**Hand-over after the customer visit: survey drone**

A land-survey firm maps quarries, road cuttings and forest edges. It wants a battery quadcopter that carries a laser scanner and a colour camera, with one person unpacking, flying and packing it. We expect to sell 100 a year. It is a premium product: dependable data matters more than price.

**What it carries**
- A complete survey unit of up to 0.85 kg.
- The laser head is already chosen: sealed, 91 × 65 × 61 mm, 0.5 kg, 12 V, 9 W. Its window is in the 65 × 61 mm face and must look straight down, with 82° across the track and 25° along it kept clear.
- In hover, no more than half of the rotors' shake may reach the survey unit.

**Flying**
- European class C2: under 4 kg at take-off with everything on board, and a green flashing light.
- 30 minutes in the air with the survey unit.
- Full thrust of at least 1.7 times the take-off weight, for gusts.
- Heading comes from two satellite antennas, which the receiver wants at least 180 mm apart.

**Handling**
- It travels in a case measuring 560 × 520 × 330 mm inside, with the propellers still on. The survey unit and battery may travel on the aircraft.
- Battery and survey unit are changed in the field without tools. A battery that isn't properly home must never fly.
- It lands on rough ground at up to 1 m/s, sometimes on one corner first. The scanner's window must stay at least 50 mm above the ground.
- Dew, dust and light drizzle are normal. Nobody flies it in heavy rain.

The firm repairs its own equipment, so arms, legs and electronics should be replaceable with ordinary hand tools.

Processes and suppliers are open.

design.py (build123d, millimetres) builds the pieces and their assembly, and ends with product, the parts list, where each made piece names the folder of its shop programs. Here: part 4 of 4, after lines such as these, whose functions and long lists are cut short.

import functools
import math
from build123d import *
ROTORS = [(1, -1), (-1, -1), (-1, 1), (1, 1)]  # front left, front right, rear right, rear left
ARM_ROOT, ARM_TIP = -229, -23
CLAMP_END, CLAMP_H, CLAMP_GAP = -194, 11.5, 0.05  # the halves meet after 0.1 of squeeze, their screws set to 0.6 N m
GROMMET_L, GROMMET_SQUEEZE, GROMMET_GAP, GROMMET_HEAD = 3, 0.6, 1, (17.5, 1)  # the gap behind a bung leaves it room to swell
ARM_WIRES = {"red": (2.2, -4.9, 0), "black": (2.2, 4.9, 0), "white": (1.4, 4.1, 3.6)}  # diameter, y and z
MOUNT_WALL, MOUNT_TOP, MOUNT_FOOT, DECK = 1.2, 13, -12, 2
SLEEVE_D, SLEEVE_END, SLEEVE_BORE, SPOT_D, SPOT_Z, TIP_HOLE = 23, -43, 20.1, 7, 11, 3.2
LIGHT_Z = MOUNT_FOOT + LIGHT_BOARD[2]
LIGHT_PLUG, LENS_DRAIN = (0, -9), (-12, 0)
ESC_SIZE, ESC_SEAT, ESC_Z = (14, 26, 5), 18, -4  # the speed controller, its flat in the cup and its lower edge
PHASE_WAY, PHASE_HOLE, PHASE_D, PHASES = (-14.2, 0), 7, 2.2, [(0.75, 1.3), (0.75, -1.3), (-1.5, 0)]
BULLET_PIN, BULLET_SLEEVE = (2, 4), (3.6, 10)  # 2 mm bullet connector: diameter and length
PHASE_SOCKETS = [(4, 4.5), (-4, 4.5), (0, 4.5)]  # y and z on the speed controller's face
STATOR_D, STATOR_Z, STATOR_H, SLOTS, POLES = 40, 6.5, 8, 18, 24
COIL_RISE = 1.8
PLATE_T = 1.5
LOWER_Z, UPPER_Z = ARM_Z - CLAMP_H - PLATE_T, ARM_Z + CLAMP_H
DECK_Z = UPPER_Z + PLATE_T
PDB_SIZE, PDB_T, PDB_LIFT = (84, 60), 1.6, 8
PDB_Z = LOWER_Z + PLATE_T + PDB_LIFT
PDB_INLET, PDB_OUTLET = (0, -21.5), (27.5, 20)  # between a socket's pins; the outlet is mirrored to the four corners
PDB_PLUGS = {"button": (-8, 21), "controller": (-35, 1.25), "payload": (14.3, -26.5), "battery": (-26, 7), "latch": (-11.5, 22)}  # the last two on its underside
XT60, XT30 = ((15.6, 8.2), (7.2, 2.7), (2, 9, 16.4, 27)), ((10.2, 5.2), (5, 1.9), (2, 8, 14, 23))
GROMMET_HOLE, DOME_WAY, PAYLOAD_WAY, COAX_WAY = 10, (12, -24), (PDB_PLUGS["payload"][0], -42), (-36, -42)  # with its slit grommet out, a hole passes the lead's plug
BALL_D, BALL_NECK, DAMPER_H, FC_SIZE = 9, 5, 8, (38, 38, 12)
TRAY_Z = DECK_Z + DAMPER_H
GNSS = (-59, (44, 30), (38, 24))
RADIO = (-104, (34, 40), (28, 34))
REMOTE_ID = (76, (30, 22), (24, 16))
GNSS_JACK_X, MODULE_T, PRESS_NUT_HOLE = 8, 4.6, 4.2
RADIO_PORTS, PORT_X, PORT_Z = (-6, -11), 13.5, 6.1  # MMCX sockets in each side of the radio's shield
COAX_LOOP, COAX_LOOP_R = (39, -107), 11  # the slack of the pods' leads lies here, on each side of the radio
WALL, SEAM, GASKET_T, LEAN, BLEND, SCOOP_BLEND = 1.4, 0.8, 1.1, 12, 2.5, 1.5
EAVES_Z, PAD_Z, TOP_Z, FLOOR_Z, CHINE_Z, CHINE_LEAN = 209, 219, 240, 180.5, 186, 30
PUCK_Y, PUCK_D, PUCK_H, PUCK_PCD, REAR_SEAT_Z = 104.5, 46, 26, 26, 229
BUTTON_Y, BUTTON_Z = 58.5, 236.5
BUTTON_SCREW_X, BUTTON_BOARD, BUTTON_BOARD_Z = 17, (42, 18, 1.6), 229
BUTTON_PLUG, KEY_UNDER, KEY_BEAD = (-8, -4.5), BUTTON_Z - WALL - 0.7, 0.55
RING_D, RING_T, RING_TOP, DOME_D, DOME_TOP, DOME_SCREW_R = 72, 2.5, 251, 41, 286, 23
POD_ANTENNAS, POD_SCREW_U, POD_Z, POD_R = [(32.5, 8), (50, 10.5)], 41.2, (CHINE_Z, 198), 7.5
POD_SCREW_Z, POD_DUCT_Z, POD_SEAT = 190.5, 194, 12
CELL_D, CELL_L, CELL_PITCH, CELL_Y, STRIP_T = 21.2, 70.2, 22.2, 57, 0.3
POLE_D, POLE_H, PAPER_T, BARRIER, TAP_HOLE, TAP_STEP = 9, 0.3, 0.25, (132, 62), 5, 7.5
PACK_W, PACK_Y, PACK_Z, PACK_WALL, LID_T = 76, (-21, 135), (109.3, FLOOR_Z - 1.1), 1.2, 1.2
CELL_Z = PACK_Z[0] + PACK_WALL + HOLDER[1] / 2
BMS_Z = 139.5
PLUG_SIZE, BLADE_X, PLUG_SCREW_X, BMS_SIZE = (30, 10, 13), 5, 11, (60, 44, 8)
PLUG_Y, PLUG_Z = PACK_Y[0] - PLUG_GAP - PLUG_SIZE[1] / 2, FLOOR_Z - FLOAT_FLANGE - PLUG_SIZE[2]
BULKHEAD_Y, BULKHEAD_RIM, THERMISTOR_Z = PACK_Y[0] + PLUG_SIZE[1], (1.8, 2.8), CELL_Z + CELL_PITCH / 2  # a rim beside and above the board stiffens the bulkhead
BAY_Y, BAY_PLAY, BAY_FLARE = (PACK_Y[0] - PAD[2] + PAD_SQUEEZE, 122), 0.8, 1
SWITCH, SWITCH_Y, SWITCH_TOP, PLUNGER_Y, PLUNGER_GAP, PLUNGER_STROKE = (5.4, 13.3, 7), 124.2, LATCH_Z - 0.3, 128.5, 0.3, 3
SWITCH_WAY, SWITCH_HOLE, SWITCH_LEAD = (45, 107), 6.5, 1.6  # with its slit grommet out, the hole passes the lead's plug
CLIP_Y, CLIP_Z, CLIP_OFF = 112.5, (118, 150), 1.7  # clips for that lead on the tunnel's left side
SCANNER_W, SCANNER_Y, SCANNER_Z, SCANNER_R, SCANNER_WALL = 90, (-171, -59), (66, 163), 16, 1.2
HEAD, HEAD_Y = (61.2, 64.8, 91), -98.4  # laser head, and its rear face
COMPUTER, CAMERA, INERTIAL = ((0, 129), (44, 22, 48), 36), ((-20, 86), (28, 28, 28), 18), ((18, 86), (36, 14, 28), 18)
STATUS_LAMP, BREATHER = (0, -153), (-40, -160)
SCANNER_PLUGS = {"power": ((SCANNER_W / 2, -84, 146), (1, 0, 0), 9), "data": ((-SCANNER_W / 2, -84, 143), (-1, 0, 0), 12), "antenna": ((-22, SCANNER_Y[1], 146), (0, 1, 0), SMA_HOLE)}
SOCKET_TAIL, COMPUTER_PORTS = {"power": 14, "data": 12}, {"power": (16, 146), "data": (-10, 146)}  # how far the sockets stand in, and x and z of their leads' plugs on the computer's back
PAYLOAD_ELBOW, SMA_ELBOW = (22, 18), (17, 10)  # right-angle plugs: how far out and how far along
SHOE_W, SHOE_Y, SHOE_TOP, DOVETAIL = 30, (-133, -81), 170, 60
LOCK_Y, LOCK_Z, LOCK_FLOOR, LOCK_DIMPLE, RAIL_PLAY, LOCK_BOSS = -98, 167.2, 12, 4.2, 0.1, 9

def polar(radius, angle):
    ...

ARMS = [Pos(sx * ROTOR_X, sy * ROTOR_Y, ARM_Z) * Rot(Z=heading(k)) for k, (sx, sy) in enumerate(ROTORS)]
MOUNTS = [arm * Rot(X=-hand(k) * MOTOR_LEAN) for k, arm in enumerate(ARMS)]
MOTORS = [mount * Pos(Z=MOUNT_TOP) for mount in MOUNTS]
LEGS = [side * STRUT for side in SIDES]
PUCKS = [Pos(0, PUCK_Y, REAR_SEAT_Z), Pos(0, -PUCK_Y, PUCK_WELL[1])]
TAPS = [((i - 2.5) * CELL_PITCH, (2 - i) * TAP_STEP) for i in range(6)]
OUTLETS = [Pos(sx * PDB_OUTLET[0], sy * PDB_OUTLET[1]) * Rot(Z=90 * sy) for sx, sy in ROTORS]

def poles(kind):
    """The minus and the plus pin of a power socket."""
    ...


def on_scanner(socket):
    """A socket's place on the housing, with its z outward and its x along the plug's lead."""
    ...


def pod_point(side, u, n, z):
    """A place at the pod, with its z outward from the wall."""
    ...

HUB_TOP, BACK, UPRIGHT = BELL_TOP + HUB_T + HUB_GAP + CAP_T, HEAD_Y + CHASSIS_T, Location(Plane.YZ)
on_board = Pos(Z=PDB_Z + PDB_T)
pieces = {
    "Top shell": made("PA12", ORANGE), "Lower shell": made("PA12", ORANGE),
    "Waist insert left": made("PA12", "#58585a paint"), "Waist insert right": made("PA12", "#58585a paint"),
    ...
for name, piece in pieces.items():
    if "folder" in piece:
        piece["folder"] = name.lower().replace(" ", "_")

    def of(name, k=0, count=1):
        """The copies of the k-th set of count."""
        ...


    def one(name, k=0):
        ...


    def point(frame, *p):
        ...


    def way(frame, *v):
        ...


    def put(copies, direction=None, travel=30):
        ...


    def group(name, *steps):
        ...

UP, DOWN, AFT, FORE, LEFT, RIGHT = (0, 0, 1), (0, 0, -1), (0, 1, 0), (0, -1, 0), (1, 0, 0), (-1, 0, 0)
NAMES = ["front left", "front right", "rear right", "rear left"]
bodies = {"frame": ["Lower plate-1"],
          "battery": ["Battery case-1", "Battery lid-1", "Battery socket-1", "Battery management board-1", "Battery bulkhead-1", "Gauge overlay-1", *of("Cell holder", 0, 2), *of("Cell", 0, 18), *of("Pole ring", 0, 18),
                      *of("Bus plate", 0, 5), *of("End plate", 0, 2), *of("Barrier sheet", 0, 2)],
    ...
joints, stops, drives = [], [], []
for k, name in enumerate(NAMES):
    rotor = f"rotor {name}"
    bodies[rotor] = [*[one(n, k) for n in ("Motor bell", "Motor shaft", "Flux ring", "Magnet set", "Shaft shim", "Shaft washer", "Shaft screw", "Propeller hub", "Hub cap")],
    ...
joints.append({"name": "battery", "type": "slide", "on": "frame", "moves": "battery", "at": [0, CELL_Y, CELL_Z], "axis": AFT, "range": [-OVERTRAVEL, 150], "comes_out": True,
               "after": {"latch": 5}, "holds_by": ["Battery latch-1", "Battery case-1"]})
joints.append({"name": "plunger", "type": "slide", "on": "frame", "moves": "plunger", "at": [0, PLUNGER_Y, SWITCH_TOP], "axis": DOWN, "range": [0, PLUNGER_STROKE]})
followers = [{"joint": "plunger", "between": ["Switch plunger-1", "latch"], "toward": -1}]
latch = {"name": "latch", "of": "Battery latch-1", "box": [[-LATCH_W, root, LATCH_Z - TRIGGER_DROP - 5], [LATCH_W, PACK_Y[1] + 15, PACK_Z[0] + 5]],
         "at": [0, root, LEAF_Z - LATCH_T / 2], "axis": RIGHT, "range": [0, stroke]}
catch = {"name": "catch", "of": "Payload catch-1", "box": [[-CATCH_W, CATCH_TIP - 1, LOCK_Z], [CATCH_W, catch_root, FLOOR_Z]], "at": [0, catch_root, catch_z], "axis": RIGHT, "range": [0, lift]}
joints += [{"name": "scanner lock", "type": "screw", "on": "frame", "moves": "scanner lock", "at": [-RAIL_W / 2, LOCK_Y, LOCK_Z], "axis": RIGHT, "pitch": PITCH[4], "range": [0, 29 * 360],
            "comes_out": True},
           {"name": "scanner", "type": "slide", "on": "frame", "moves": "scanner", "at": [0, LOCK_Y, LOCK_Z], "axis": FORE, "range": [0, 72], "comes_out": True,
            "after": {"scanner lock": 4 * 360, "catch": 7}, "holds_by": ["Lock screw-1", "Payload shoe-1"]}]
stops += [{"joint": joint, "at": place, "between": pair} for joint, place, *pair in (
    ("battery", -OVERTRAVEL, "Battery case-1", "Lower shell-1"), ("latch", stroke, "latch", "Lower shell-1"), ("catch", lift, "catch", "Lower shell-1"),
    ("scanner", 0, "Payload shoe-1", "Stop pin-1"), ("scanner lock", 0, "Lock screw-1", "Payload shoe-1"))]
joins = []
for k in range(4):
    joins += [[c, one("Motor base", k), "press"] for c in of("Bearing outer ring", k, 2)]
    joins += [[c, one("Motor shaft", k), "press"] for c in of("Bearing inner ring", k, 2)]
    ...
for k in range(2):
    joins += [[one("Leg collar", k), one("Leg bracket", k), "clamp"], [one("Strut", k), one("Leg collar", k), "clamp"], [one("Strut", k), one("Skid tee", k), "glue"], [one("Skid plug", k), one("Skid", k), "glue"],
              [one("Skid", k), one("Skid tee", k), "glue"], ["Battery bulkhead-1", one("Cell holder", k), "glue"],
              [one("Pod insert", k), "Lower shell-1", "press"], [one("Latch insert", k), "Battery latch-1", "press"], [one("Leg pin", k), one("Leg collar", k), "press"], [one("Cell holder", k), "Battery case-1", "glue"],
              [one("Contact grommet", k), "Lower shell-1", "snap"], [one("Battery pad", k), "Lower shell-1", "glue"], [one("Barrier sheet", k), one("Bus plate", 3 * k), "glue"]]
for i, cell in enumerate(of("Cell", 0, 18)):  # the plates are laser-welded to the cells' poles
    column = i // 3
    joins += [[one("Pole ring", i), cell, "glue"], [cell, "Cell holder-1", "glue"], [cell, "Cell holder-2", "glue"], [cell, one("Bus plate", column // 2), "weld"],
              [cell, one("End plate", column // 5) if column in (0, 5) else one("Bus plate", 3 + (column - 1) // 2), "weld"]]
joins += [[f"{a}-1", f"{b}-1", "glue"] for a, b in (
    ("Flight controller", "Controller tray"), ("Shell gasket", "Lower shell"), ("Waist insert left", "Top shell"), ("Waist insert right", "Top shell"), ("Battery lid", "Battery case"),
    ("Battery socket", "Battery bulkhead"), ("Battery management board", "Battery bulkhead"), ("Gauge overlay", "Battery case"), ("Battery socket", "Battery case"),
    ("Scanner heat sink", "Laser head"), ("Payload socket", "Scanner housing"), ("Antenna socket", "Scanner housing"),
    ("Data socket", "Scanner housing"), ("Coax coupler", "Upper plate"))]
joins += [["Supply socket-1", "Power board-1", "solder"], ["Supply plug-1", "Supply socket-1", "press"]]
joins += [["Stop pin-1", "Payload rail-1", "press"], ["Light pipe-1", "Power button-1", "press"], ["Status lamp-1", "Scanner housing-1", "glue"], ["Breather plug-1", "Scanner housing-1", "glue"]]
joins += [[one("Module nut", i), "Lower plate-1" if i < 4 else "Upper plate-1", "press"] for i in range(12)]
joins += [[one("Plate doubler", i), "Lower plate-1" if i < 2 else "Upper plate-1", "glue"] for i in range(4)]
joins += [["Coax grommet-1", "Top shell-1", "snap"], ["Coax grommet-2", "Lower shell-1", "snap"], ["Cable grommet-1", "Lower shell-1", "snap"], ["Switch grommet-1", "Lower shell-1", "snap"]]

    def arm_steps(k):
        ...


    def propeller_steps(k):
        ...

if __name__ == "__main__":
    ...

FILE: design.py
    def leg_steps(k):
        to = lambda *v: way(LEGS[k], *v)
        return [group(f"leg {k + 1}", put(one("Skid", k)), put(one("Skid plug", k), to(*AFT), 160), put(one("Skid tee", k), to(*AFT), 170), put(one("Tee bolt", k), to(*LEFT)),
                      put(one("Tee nut", k), to(*RIGHT)), put(one("Strut", k), to(*UP)), put(one("Skid bumper", 2 * k), to(*AFT), 40), put(one("Skid bumper", 2 * k + 1), to(*FORE), 40)),
                group(f"collar {k + 1}", put(one("Leg collar", k)), put(one("Leg pin", k), to(*AFT))), put(f"@collar {k + 1}", to(*DOWN)), put(one("Pinch screw", k), to(*AFT)), put(one("Pinch nut", k), to(*FORE)),
                put(f"@leg {k + 1}", to(*DOWN)), put(one("Thumb screw", k), to(*AFT), 20)]

    def pod_steps(k, name):
        out = way(pod_point(1 - 2 * k, 0, 0, 0), *UP)
        return [group(f"pod {k + 1}", put(f"Antenna pod {name}-1"), put(of("Antenna jack", k, 2), UP), put(of("Jack nut", k, 2), DOWN), put(of("Pod cap", k, 2), UP)),
                put(one("Pod insert", k), out, 10), put(f"@pod {k + 1}", out), put(one("Pod screw", k), out), put(of("Stub antenna", k, 2), DOWN)]

    every = lambda name, count: of(name, 0, count)
    order = [
        put("Lower plate-1"), put(of("Plate doubler", 0, 2), DOWN), put(of("Module nut", 0, 4), DOWN),
        put(every("Board standoff", 4), UP), put(every("Standoff screw", 4), DOWN),
        group("power stage", put("Power board-1"), put(["Supply socket-1", *every("Arm socket", 4)], UP)), put("@power stage", UP), put(every("Power board screw", 4), UP),
        *[step for k in range(4) for step in arm_steps(k)],
        *[step for k in range(2) for step in (put(one("Leg bracket", k), UP), put(of("Bracket screw", k, 2), DOWN))],
        group("deck", put("Upper plate-1"), put(of("Plate doubler", 1, 2), UP), put(of("Module nut", 1, 4) + of("Module nut", 2, 4), DOWN), put("Coax coupler-1", UP),
              put(every("Tray damper", 4), UP), put(every("Frame spacer", 4), DOWN), put(every("Spacer screw", 4), UP)),
        put("@deck", UP, 40), put(of("Frame bolt", 1, 8) + of("Bracket screw", 1, 4), UP),
        put(["Radio-1", "Satellite receiver-1", "Remote ID module-1"], UP, 35), put(every("Module screw", 12), UP, 35),
        put("Controller tray-1", UP), put("Flight controller-1", UP),
        group("latch", put("Battery latch-1"), put(every("Latch insert", 2), DOWN)),
        group("belly", put("Lower shell-1"), put(every("Contact grommet", 2), UP, 10), put(every("Battery pad", 2), AFT, 170),
              # the contact block comes with its leads and plugs on; they go up through the belly's hole ahead of it
              {"put": ["Battery contacts-1"], "path": [[0, 8, 0], [0, 0, -30], [0, 170, 0]]}, put(every("Contact screw", 2), UP),
              put("@latch", AFT, 60), put(every("Latch screw", 2), DOWN), put(["Latch switch-1", "Switch plunger-1"], DOWN, 15), put(every("Switch screw", 2), RIGHT, 20),
              put(["Coax grommet-2", "Cable grommet-1", "Switch grommet-1"], DOWN, 10), *pod_steps(0, "left"), *pod_steps(1, "right")),
        # the belly is held 40 below the frame while its leads are plugged in: supply, battery's data, latch's switch and the four of the pods
        {"put": ["Supply plug-1"], "path": [[0, -9, 0], [0, 0, -40]]}, put("@belly", DOWN, 40), put(every("Lower shell screw", 12), DOWN),
        group("quick mount", put("Payload rail-1"), put("Stop pin-1", UP), put("Payload catch-1", UP), put(every("Catch screw", 2), UP), put(every("Payload damper", 4), UP), put(every("Payload hanger", 4), DOWN)),
        put("@quick mount", DOWN), put(every("Rail screw", 4), DOWN, 40),
        *leg_steps(0), *leg_steps(1), put("Shell gasket-1", UP, 60),
        group("dome", put("Ring bracket-1"), put("Dome antenna-1", UP), put(every("Dome screw", 3), UP)),
        group("canopy", put("Top shell-1"), put(every("Ring insert", 4), UP), put("Coax grommet-1", UP, 10), put(["Waist insert left-1", "Waist insert right-1"], UP), put("Power button-1", DOWN, 45), put("Light pipe-1", UP), put("Button board-1", DOWN, 45),
              put(every("Button board screw", 2), DOWN, 45), put(every("Antenna puck", 2), UP), put(every("Puck screw", 6), DOWN, 40), put("@dome", UP), put(every("Ring screw", 4), UP)),
        put("@canopy", UP, 60), put(every("Top shell screw", 12), UP),
        group("sensors", put("Scanner chassis-1"), put(every("Chassis nut", 4), DOWN), put(["Logging computer-1", "Camera-1", "Inertial unit-1"], AFT), put(every("Unit screw", 6), FORE, 45),
              put("Laser head-1", FORE, 45), put(every("Head screw", 4), AFT, 35), put("Scanner heat sink-1", FORE)),
        # the sensors lie just outside the housing's mouth while the leads of its lamp and its three sockets are plugged in; their slack folds as the sensors go up
        group("scanner", put("Scanner housing-1"), put(["Status lamp-1", "Breather plug-1"], UP), put("Payload socket-1", LEFT), put("Data socket-1", RIGHT), put("Antenna socket-1", AFT), put("@sensors", DOWN, 100),
              put("Payload shoe-1", UP), put(every("Shoe screw", 4), UP), put("Scanner cover-1", DOWN), put(every("Cover screw", 4), DOWN)),
        put("@scanner", FORE, 130), put("Lock screw-1", RIGHT, 25),
        group("cell block", put("Cell holder-1"), put(every("Cell", 18), LEFT, 75), put("Cell holder-2", RIGHT, 15),
              *[put(of("Pole ring", column, 3), LEFT if column % 2 else RIGHT) for column in range(6)], put(every("Bus plate", 3), LEFT),
              put(["Bus plate-4", "Bus plate-5", *every("End plate", 2)], RIGHT), put("Barrier sheet-1", LEFT), put("Barrier sheet-2", RIGHT),
              # board and socket come soldered to each other; thermistor, straps and taps are joined here, in the open, from the minus end up
              put("Battery bulkhead-1", FORE), put(["Battery management board-1", "Battery socket-1"], FORE)),
        group("battery", put("Battery case-1"), put("@cell block", UP, 75), put("Battery lid-1", UP), put("Gauge overlay-1", FORE, 10)),
        put("@battery", AFT, 170),
        *[step for k in range(4) for step in propeller_steps(k)],
    ]

    # Battery, 21.6 V (25.2 full), 17 A in hover at the design mass, 19 A at 4 kg and 54 A at full thrust: cells > management board > blade connector > two 12 AWG leads > XT60 plug > power board.
    # The management board sends each group's voltage, the cells' temperature and the charge by CAN: data blades > twisted pair > power board > flight controller, which warns the pilot,
    #   returns and lands. The charger reads the same blades. Under load the board opens only for a short circuit.
    # Switched 21.6 V, behind the power board's transistors and shunt: four XT30 plugs > 18 AWG pairs in the arms > bullets > a 40 A speed controller in each motor mount. It drives
    #   its motor by three 18 AWG phase wires on bullets (16 A peak) and its green position light (5 V, 55 mA), and takes its throttle from the flight controller. No brakes, no encoders.
    #   By the throttle's lead the flight controller also switches the lights: the front ones burn steadily, and the rear ones flash, as class C2 asks.
    # 5 V, 3 A from the power board: flight controller, and through it satellite receiver (both pucks), radio (four stub antennas) and remote ID.
    # 12 V, 3 A from the power board, with the flight controller's serial line: the scanner's computer, and through it laser head, camera, lamp and inertial unit (dome).
    #   The survey data leave the computer by the USB socket in the scanner's right side.
    # A push-button controller on the power board, fed from the battery, latches the transistors on; it lets go again unless the latch's switch (5 V, 1 mA) tells it that the hook is up.
    #   A press of 3 s cuts all drives. In the air the flight controller's ARMED line holds the supply against button and latch switch, and the hand controller's guarded command stops the motors;
    #   on the ground it disarms at a press, and if it hangs its watchdog drops that line.
    # The loops in the leads of battery, latch, button and antennas let each shell be moved 60 off the frame and unplugged; the dome's lead parts at its coupler.
    cables, HERE = [], Pos()

    def wire(d, colour, *points, body="frame"):
        """Points are (place, direction), or (frame, place, direction)."""
        points = [p if len(p) == 3 else (HERE, *p) for p in points]
        cables.append({"d": d, "finish": f"{colour} rubber", "through": [[body, point(f, *p), way(f, *Vector(v).normalized())] for f, p, v in points]})

    board_top, esc_face, fc_z, fc_edge = PDB_Z + PDB_T, ESC_SEAT - ESC_SIZE[2], TRAY_Z + PLATE_T + FC_SIZE[2] / 2, FC_SIZE[0] / 2
    plug_end = lambda place, kind, pole: (on_board * place, (kind[2][-1], pole[1], kind[0][1] / 2), LEFT)
    for k, (sx, sy) in enumerate(ROTORS):
        arm, mount = ARMS[k], MOUNTS[k]
        along_arm = lambda y, z: [(arm, (ARM_ROOT - GROMMET_HEAD[1], y, z), LEFT), (arm, (CLAMP_END + 5, y, z), LEFT), (mount, (SLEEVE_END - 5, y, z), LEFT), (mount, (ARM_TIP + 6, y, z), LEFT)]
        bullet_end = esc_face - BULLET_SLEEVE[1]
        for colour, pole in zip(("black", "red"), poles(XT30)):
            d, y, z = ARM_WIRES[colour]
            wire(d, colour, plug_end(OUTLETS[k], XT30, pole), *along_arm(y, z), (mount, (bullet_end, y, z), LEFT))
        d, y, z = ARM_WIRES["white"]
        wire(d, "white", ((sx * 11.5, sy * fc_edge, fc_z - 2), (0, sy, 0)), ((sx * 11.5, sy * 35, DECK_Z), (0, 0.5 * sy, -1)), ((sx * 15, sy * 48, 206), (0.5 * sx, sy, -0.1)),
             *along_arm(y, z), (mount, (0, y + 5, z), LEFT), (mount, (esc_face, y + 5, z), LEFT))
        for colour, (dx, y), socket in zip(("black", "red", "yellow"), PHASES, PHASE_SOCKETS):
            x, z = PHASE_WAY[0] + dx, 3 if y else 0.6
            wire(PHASE_D, colour, (mount, (bullet_end, *socket), RIGHT), (mount, (x + 7, y, z), RIGHT), (mount, (x, y, z + 7), UP), (mount, (x, y, MOUNT_TOP + STATOR_Z - COIL_RISE), UP))
        x, y = LIGHT_PLUG
        wire(1.6, "white", (mount, (esc_face, y, -1), RIGHT), (mount, (x + 6, y, -1), RIGHT), (mount, (x, y, -7), DOWN), (mount, (x, y, LIGHT_Z), DOWN))
    bend, loop_y, loop_z, start_z = 12, -69, PDB_Z, PLUG_Z + PLUG_SIZE[2]
    for colour, (_, x) in zip(("black", "red"), poles(XT60)):
        wire(4, colour, ((x, PLUG_Y, start_z), UP), ((x, PLUG_Y - bend, start_z + bend), FORE), ((x, loop_y, loop_z - bend), FORE), ((x, loop_y - bend, loop_z), UP), ((x, loop_y, loop_z + bend), AFT),
             ((x, PDB_INLET[1] - XT60[2][-1], board_top + XT60[0][1] / 2), AFT))
    # the battery's data and the latch's switch: their slack lies on the belly's floor, and they rise to the power board's underside
    run_z, rise = FLOOR_Z + 4, 5
    from_below = lambda x, y, toward: [((x, y - toward * rise, run_z), (0, toward, 0)), ((x, y, run_z + rise), UP), ((x, y, PDB_Z), UP)]
    (x, y), start_y = PDB_PLUGS["battery"], PLUG_Y + 3.5
    wire(1.6, "blue", ((0, start_y, start_z), UP), ((0, start_y + rise, run_z), AFT), ((0, 4, run_z), AFT), ((x / 4, 10.5, run_z), RIGHT), ((x / 2, 4, run_z), FORE),
         ((x / 2, -16, run_z), FORE), ((3 * x / 4, -22.5, run_z), RIGHT), ((x, -16, run_z), AFT), *from_below(x, y, 1))
    (x, y), lead_z = PDB_PLUGS["latch"], SWITCH_TOP - 5
    side_x, under_z = (PACK_W + BAY_PLAY) / 2 + WALL + CLIP_OFF, PACK_Z[0] - WALL - CLIP_OFF
    wire(SWITCH_LEAD, "grey", ((0, SWITCH_Y - SWITCH[1] / 2, lead_z), FORE), ((rise, CLIP_Y, lead_z), LEFT), ((side_x - rise, CLIP_Y, under_z), LEFT),
         *[((side_x, CLIP_Y, z), UP) for z in (under_z + rise, CLIP_Z[1] + 2)], ((*SWITCH_WAY, FLOOR_Z - 4), UP), ((*SWITCH_WAY, run_z - 1), UP),
         ((SWITCH_WAY[0] - rise, SWITCH_WAY[1], run_z + rise - 1), RIGHT), ((x + 12, 118, run_z), RIGHT), ((x, 106, run_z), FORE), *from_below(x, y, -1))
    x, y = PDB_PLUGS["controller"]
    wire(3, "black", ((x, y, board_top), UP), ((x, 7.5, UPPER_Z + 0.5), (0, 0.5, 1)), ((x, 10, fc_z - 9), (0, 0.25, 1)), ((x + 11, 11, fc_z + 2), LEFT), ((-fc_edge, 11, fc_z + 2), LEFT))
    (x, y), loop_z = PDB_PLUGS["button"], DECK_Z + 3
    button_y = BUTTON_Y + BUTTON_PLUG[1]
    wire(1.6, "grey", ((x, y, board_top), UP), ((x, y, 202.5), UP), ((x, y + 6.5, 209), AFT), ((x + 1, 37, 209), (0.2, 1, 0)), ((5, 47, loop_z), LEFT), ((20, 47, loop_z), LEFT), ((27, 54, loop_z), AFT),
         ((20, 61, loop_z), RIGHT), ((x + 7, button_y + 2, loop_z), (-1, -0.3, 0)), ((x, button_y, loop_z + 7), UP), ((x, button_y, BUTTON_BOARD_Z), UP))
    (x, y), way_y, (out, tail) = PDB_PLUGS["payload"], PAYLOAD_WAY[1], PAYLOAD_ELBOW
    wire(3.2, "black", ((x, y, board_top + 1.7), FORE), ((x, way_y + 11, board_top + 1.7), FORE), ((x, way_y, board_top - 9.3), DOWN), ((x, way_y, FLOOR_Z - 8), DOWN),
         (on_scanner("power"), (tail + 21, 0, -4), UP), (on_scanner("power"), (tail + 21, 0, out - 15), UP), (on_scanner("power"), (tail + 6, 0, out), RIGHT), (on_scanner("power"), (tail, 0, out), RIGHT))
    across, run_z, loop_z = lambda share: [share * v for v in DOME_WAY], RING_TOP - 4.8, DECK_Z + 15
    wire(1.4, "black", ((0, 0, RING_TOP), DOWN), *[((*across(share), run_z), (*DOME_WAY, 0)) for share in (0.18, 0.82)], ((*DOME_WAY, TOP_Z + 1.2), DOWN), ((*DOME_WAY, TOP_Z - 3), DOWN),
         ((20, -29, loop_z + 1), (1, -0.7, 0)), ((29, -44, loop_z), FORE), ((17, -56, loop_z), RIGHT), ((-16, -56, loop_z), RIGHT), ((-30, -48, loop_z), (-1, 1, 0)), ((*COAX_WAY, UPPER_Z + 8.5), DOWN))
    wire(1.4, "black", ((*COAX_WAY, UPPER_Z - 7), DOWN), ((*COAX_WAY, FLOOR_Z - 4), DOWN), (on_scanner("antenna"), (SMA_ELBOW[1], 0, SMA_ELBOW[0]), RIGHT))
    jack_y, jack_z, shield = GNSS[0] - GNSS[1][1] / 2 - 6, DECK_Z + 5, PORT_Z
    wire(1.4, "black", (PUCKS[1], (0, 0, -4), DOWN), ((5, -109, jack_z), (1, -0.8, 0)), ((21, -113, jack_z), LEFT), ((31, -103, jack_z), AFT), ((21, -93, jack_z), RIGHT), ((GNSS_JACK_X, jack_y, jack_z), AFT))
    wire(1.4, "black", (PUCKS[0], (0, 0, -4), DOWN), ((-7, PUCK_Y - 2, jack_z), (-1, -0.4, 0)), ((-31, 66, jack_z), FORE), ((-31, jack_y - 2, jack_z), FORE), ((-19.5, jack_y - 13.5, jack_z), LEFT), ((-GNSS_JACK_X, jack_y, jack_z), AFT))
    wire(2, "grey", ((-14, -fc_edge, fc_z + 1), FORE), ((-14, -40, fc_z + 1), FORE), ((-14, -49, DECK_Z + 7.6), DOWN))
    wire(1.6, "grey", ((0, fc_edge, fc_z - 3), AFT), ((0, REMOTE_ID[0] - 9, DECK_Z + shield), AFT))
    radio_z = LOWER_Z + PLATE_T + shield
    wire(2.2, "grey", ((fc_edge, 8, fc_z), LEFT), ((fc_edge + 4, 8, fc_z), LEFT), ((34.5, 8, fc_z - 11.5), DOWN), ((33, -3, 206), (-0.3, -1, 0)), ((19, -28, 204.5), (-0.15, -1, -0.1)), ((18, -48, 200), (-0.15, -1, -0.15)),
         ((8, RADIO[0] + 18, radio_z), FORE))
    for side in (1, -1):  # each pod's leads take a turn beside the radio, one above the other
        (x, y), r = COAX_LOOP, COAX_LOOP_R
        turn = lambda z0, z1: [((side * (x + dx), y + dy, z0 + (z1 - z0) * i / 3), (side * dy, -dx, (z1 - z0) / 4.7)) for i, (dx, dy) in enumerate(polar(r, a) for a in (180, 90, 0, -90))]
        ways = (turn(radio_z, radio_z + 3), [((side * 29, -130, radio_z + 2), (-0.2 * side, 1, 0.6)), *turn(207, 202)])
        for (u, n), rest, port in zip(POD_ANTENNAS, ways, RADIO_PORTS):
            duct = lambda out: (pod_point(side, u, out, POD_DUCT_Z), (0, 0, 0), DOWN)
            wire(1.1, "black", duct(n - 2.5), duct(-WALL), *rest, ((side * PORT_X, RADIO[0] + port, radio_z), (-side, 0, 0)))
    # inside the scanner
    inner = functools.partial(wire, body="scanner")
    (_, computer_z), (computer_w, _, computer_h), _ = COMPUTER
    inner(2.6, "black", ((HEAD[0] / 2, HEAD_Y - 10, 135), LEFT), ((41.5, HEAD_Y + 1, 135), AFT), ((HEAD[0] / 2, HEAD_Y + 12, 135), RIGHT), ((computer_w / 2, HEAD_Y + 12, 135), RIGHT))
    for x in (-12, 12):
        inner(2.4, "grey", ((x, BACK + 8, CAMERA[0][1] + CAMERA[1][2] / 2), UP), ((x, BACK + 8, computer_z - computer_h / 2), UP))
    # the leads of the housing's sockets and lamp hang in loops, long enough to be plugged with the sensors drawn right out
    rear, bend, low = BACK + COMPUTER[1][1], 7.5, SCANNER_Z[0] + 12

    for socket, side, leg_x, leg_y in (("power", 1, 32, -70), ("data", -1, -26, -65)):
        (x, z), tail = COMPUTER_PORTS[socket], SOCKET_TAIL[socket]
        _, socket_y, socket_z = SCANNER_PLUGS[socket][0]
        inner(2.4, "black", (on_scanner(socket), (0, 0, -tail), DOWN), ((side * (SCANNER_W / 2 - tail - bend), socket_y, socket_z - bend), DOWN), ((side * 26, -72, 115), (0, 0.7, -1)),
              ((leg_x, leg_y, low + 16), DOWN), ((leg_x, leg_y, low + 8), DOWN), (((x + leg_x) / 2, leg_y, low), (-side, 0, 0)), ((x, leg_y, low + 8), UP),
              ((x, leg_y, 102), UP), ((x, rear + bend, z - bend), UP), ((x, rear, z), FORE))
    (x, _, z), wall_y = SCANNER_PLUGS["antenna"][0], SCANNER_Y[1] - 3
    inner(1.4, "black", ((x, wall_y, z), FORE), ((x, wall_y - 4.5, z - 4.5), DOWN), ((x + 3, wall_y, 118), DOWN), ((x + 12, wall_y, 109), LEFT), ((x + 21, wall_y, 118), UP), ((x + 21, wall_y, z), UP),
          ((x + 26, wall_y, z + 5), LEFT), ((x + 31, wall_y, z), DOWN), ((4, wall_y - 3, low + 6), DOWN), ((4, wall_y - 9, low), FORE), ((4, wall_y - 15, low + 6), UP), ((4, wall_y - 15, 89), UP),
          ((4, BACK + INERTIAL[1][1], 95), FORE))
    inner(0.8, "red", ((*STATUS_LAMP, SCANNER_Z[1] - 2.5), DOWN), ((3, STATUS_LAMP[1], 157.5), LEFT), ((30, STATUS_LAMP[1], 157.5), LEFT), ((37, -148, 150), DOWN), ((37, -148, 105), DOWN),
          ((37, -138, 95), AFT), ((37, -128, 105), UP), ((39, -128, 142), UP), ((41.5, -118, 152), AFT), ((41.5, HEAD_Y, 152), AFT), ((35.5, HEAD_Y + 6, 151), RIGHT), ((computer_w / 2, HEAD_Y + 6, 151), RIGHT))
    # inside the battery: two power straps and five balancing taps outside the barrier sheets, the straps and the data pair to the socket, and the thermistor between the cells; a flat strap is drawn by its thickness
    bms_y = BULKHEAD_Y - BMS_SIZE[2] / 2
    for d, colour, side, column in ((1, "red", -1, 0), (1, "black", -1, 5), *[(0.8, "white", 1 - 2 * (column % 2), column) for column in range(5)]):
        plate, y, z = CELL_L / 2 + STRIP_T + d / 2, CELL_Y + TAPS[column][0], CELL_Z + TAPS[column][1]
        wire(d, colour, ((side * plate, y + 1.5, z), FORE), *[((side * (plate + PAPER_T + 0.05), run, z), FORE) for run in (y - 1.8, bms_y + 6)], ((side * BMS_SIZE[0] / 2, bms_y, z), (-side, 0, 0)), body="battery")
    for colour, x in (("red", -BLADE_X), ("blue", 0), ("black", BLADE_X)):
        wire(1, colour, ((x, bms_y - 2, BMS_Z + BMS_SIZE[1] / 2), UP), ((x, bms_y - 2, PLUG_Z), UP), body="battery")
    wire(0.8, "white", ((0, BULKHEAD_Y, THERMISTOR_Z), AFT), ((0, CELL_Y - CELL_PITCH / 2, THERMISTOR_Z), AFT), body="battery")

    spin = lambda turns: {f"rotor {name}": 360 * turns for name in NAMES}
    folds = lambda angle: {f"blade {name} {i + 1}": angle * (1 - 2 * i) for name in NAMES for i in range(2)}
    product = {
        "name": "Mapping quadcopter with laser scanner", "yearly": 100, "pieces": pieces, "bodies": bodies, "joins": joins, "joints": joints, "stops": stops, "followers": followers, "limbs": [latch, catch],
        "bends": [[pad, "Battery case-1"] for pad in every("Battery pad", 2)], "drives": drives, "balances": True, "cables": cables, "order": order,
        "tools": [{"on": "Payload rail-1", "at": [0, LOCK_Y, SHOE_TOP], "payload_kg": 0.85}],
        "show": [{"move": folds(85), "seconds": 0.8}, {"move": folds(0), "seconds": 0.8}, {"light": True, "seconds": 0.4}, {"move": spin(1), "seconds": 1}, {"move": spin(9), "seconds": 3, "steady": True}],
        "spec": {"grams": 3715, "size": [None, None, DOME_TOP], "volts": 21.6, "watts": 370, "run_hours": 0.5,
                 "loads": [{"on": one("Motor mount", k), "newtons": 18, "way": UP, "at": point(MOTORS[k], 0, 0, 0)} for k in (0, 2)]},  # a rotor's full thrust
    }
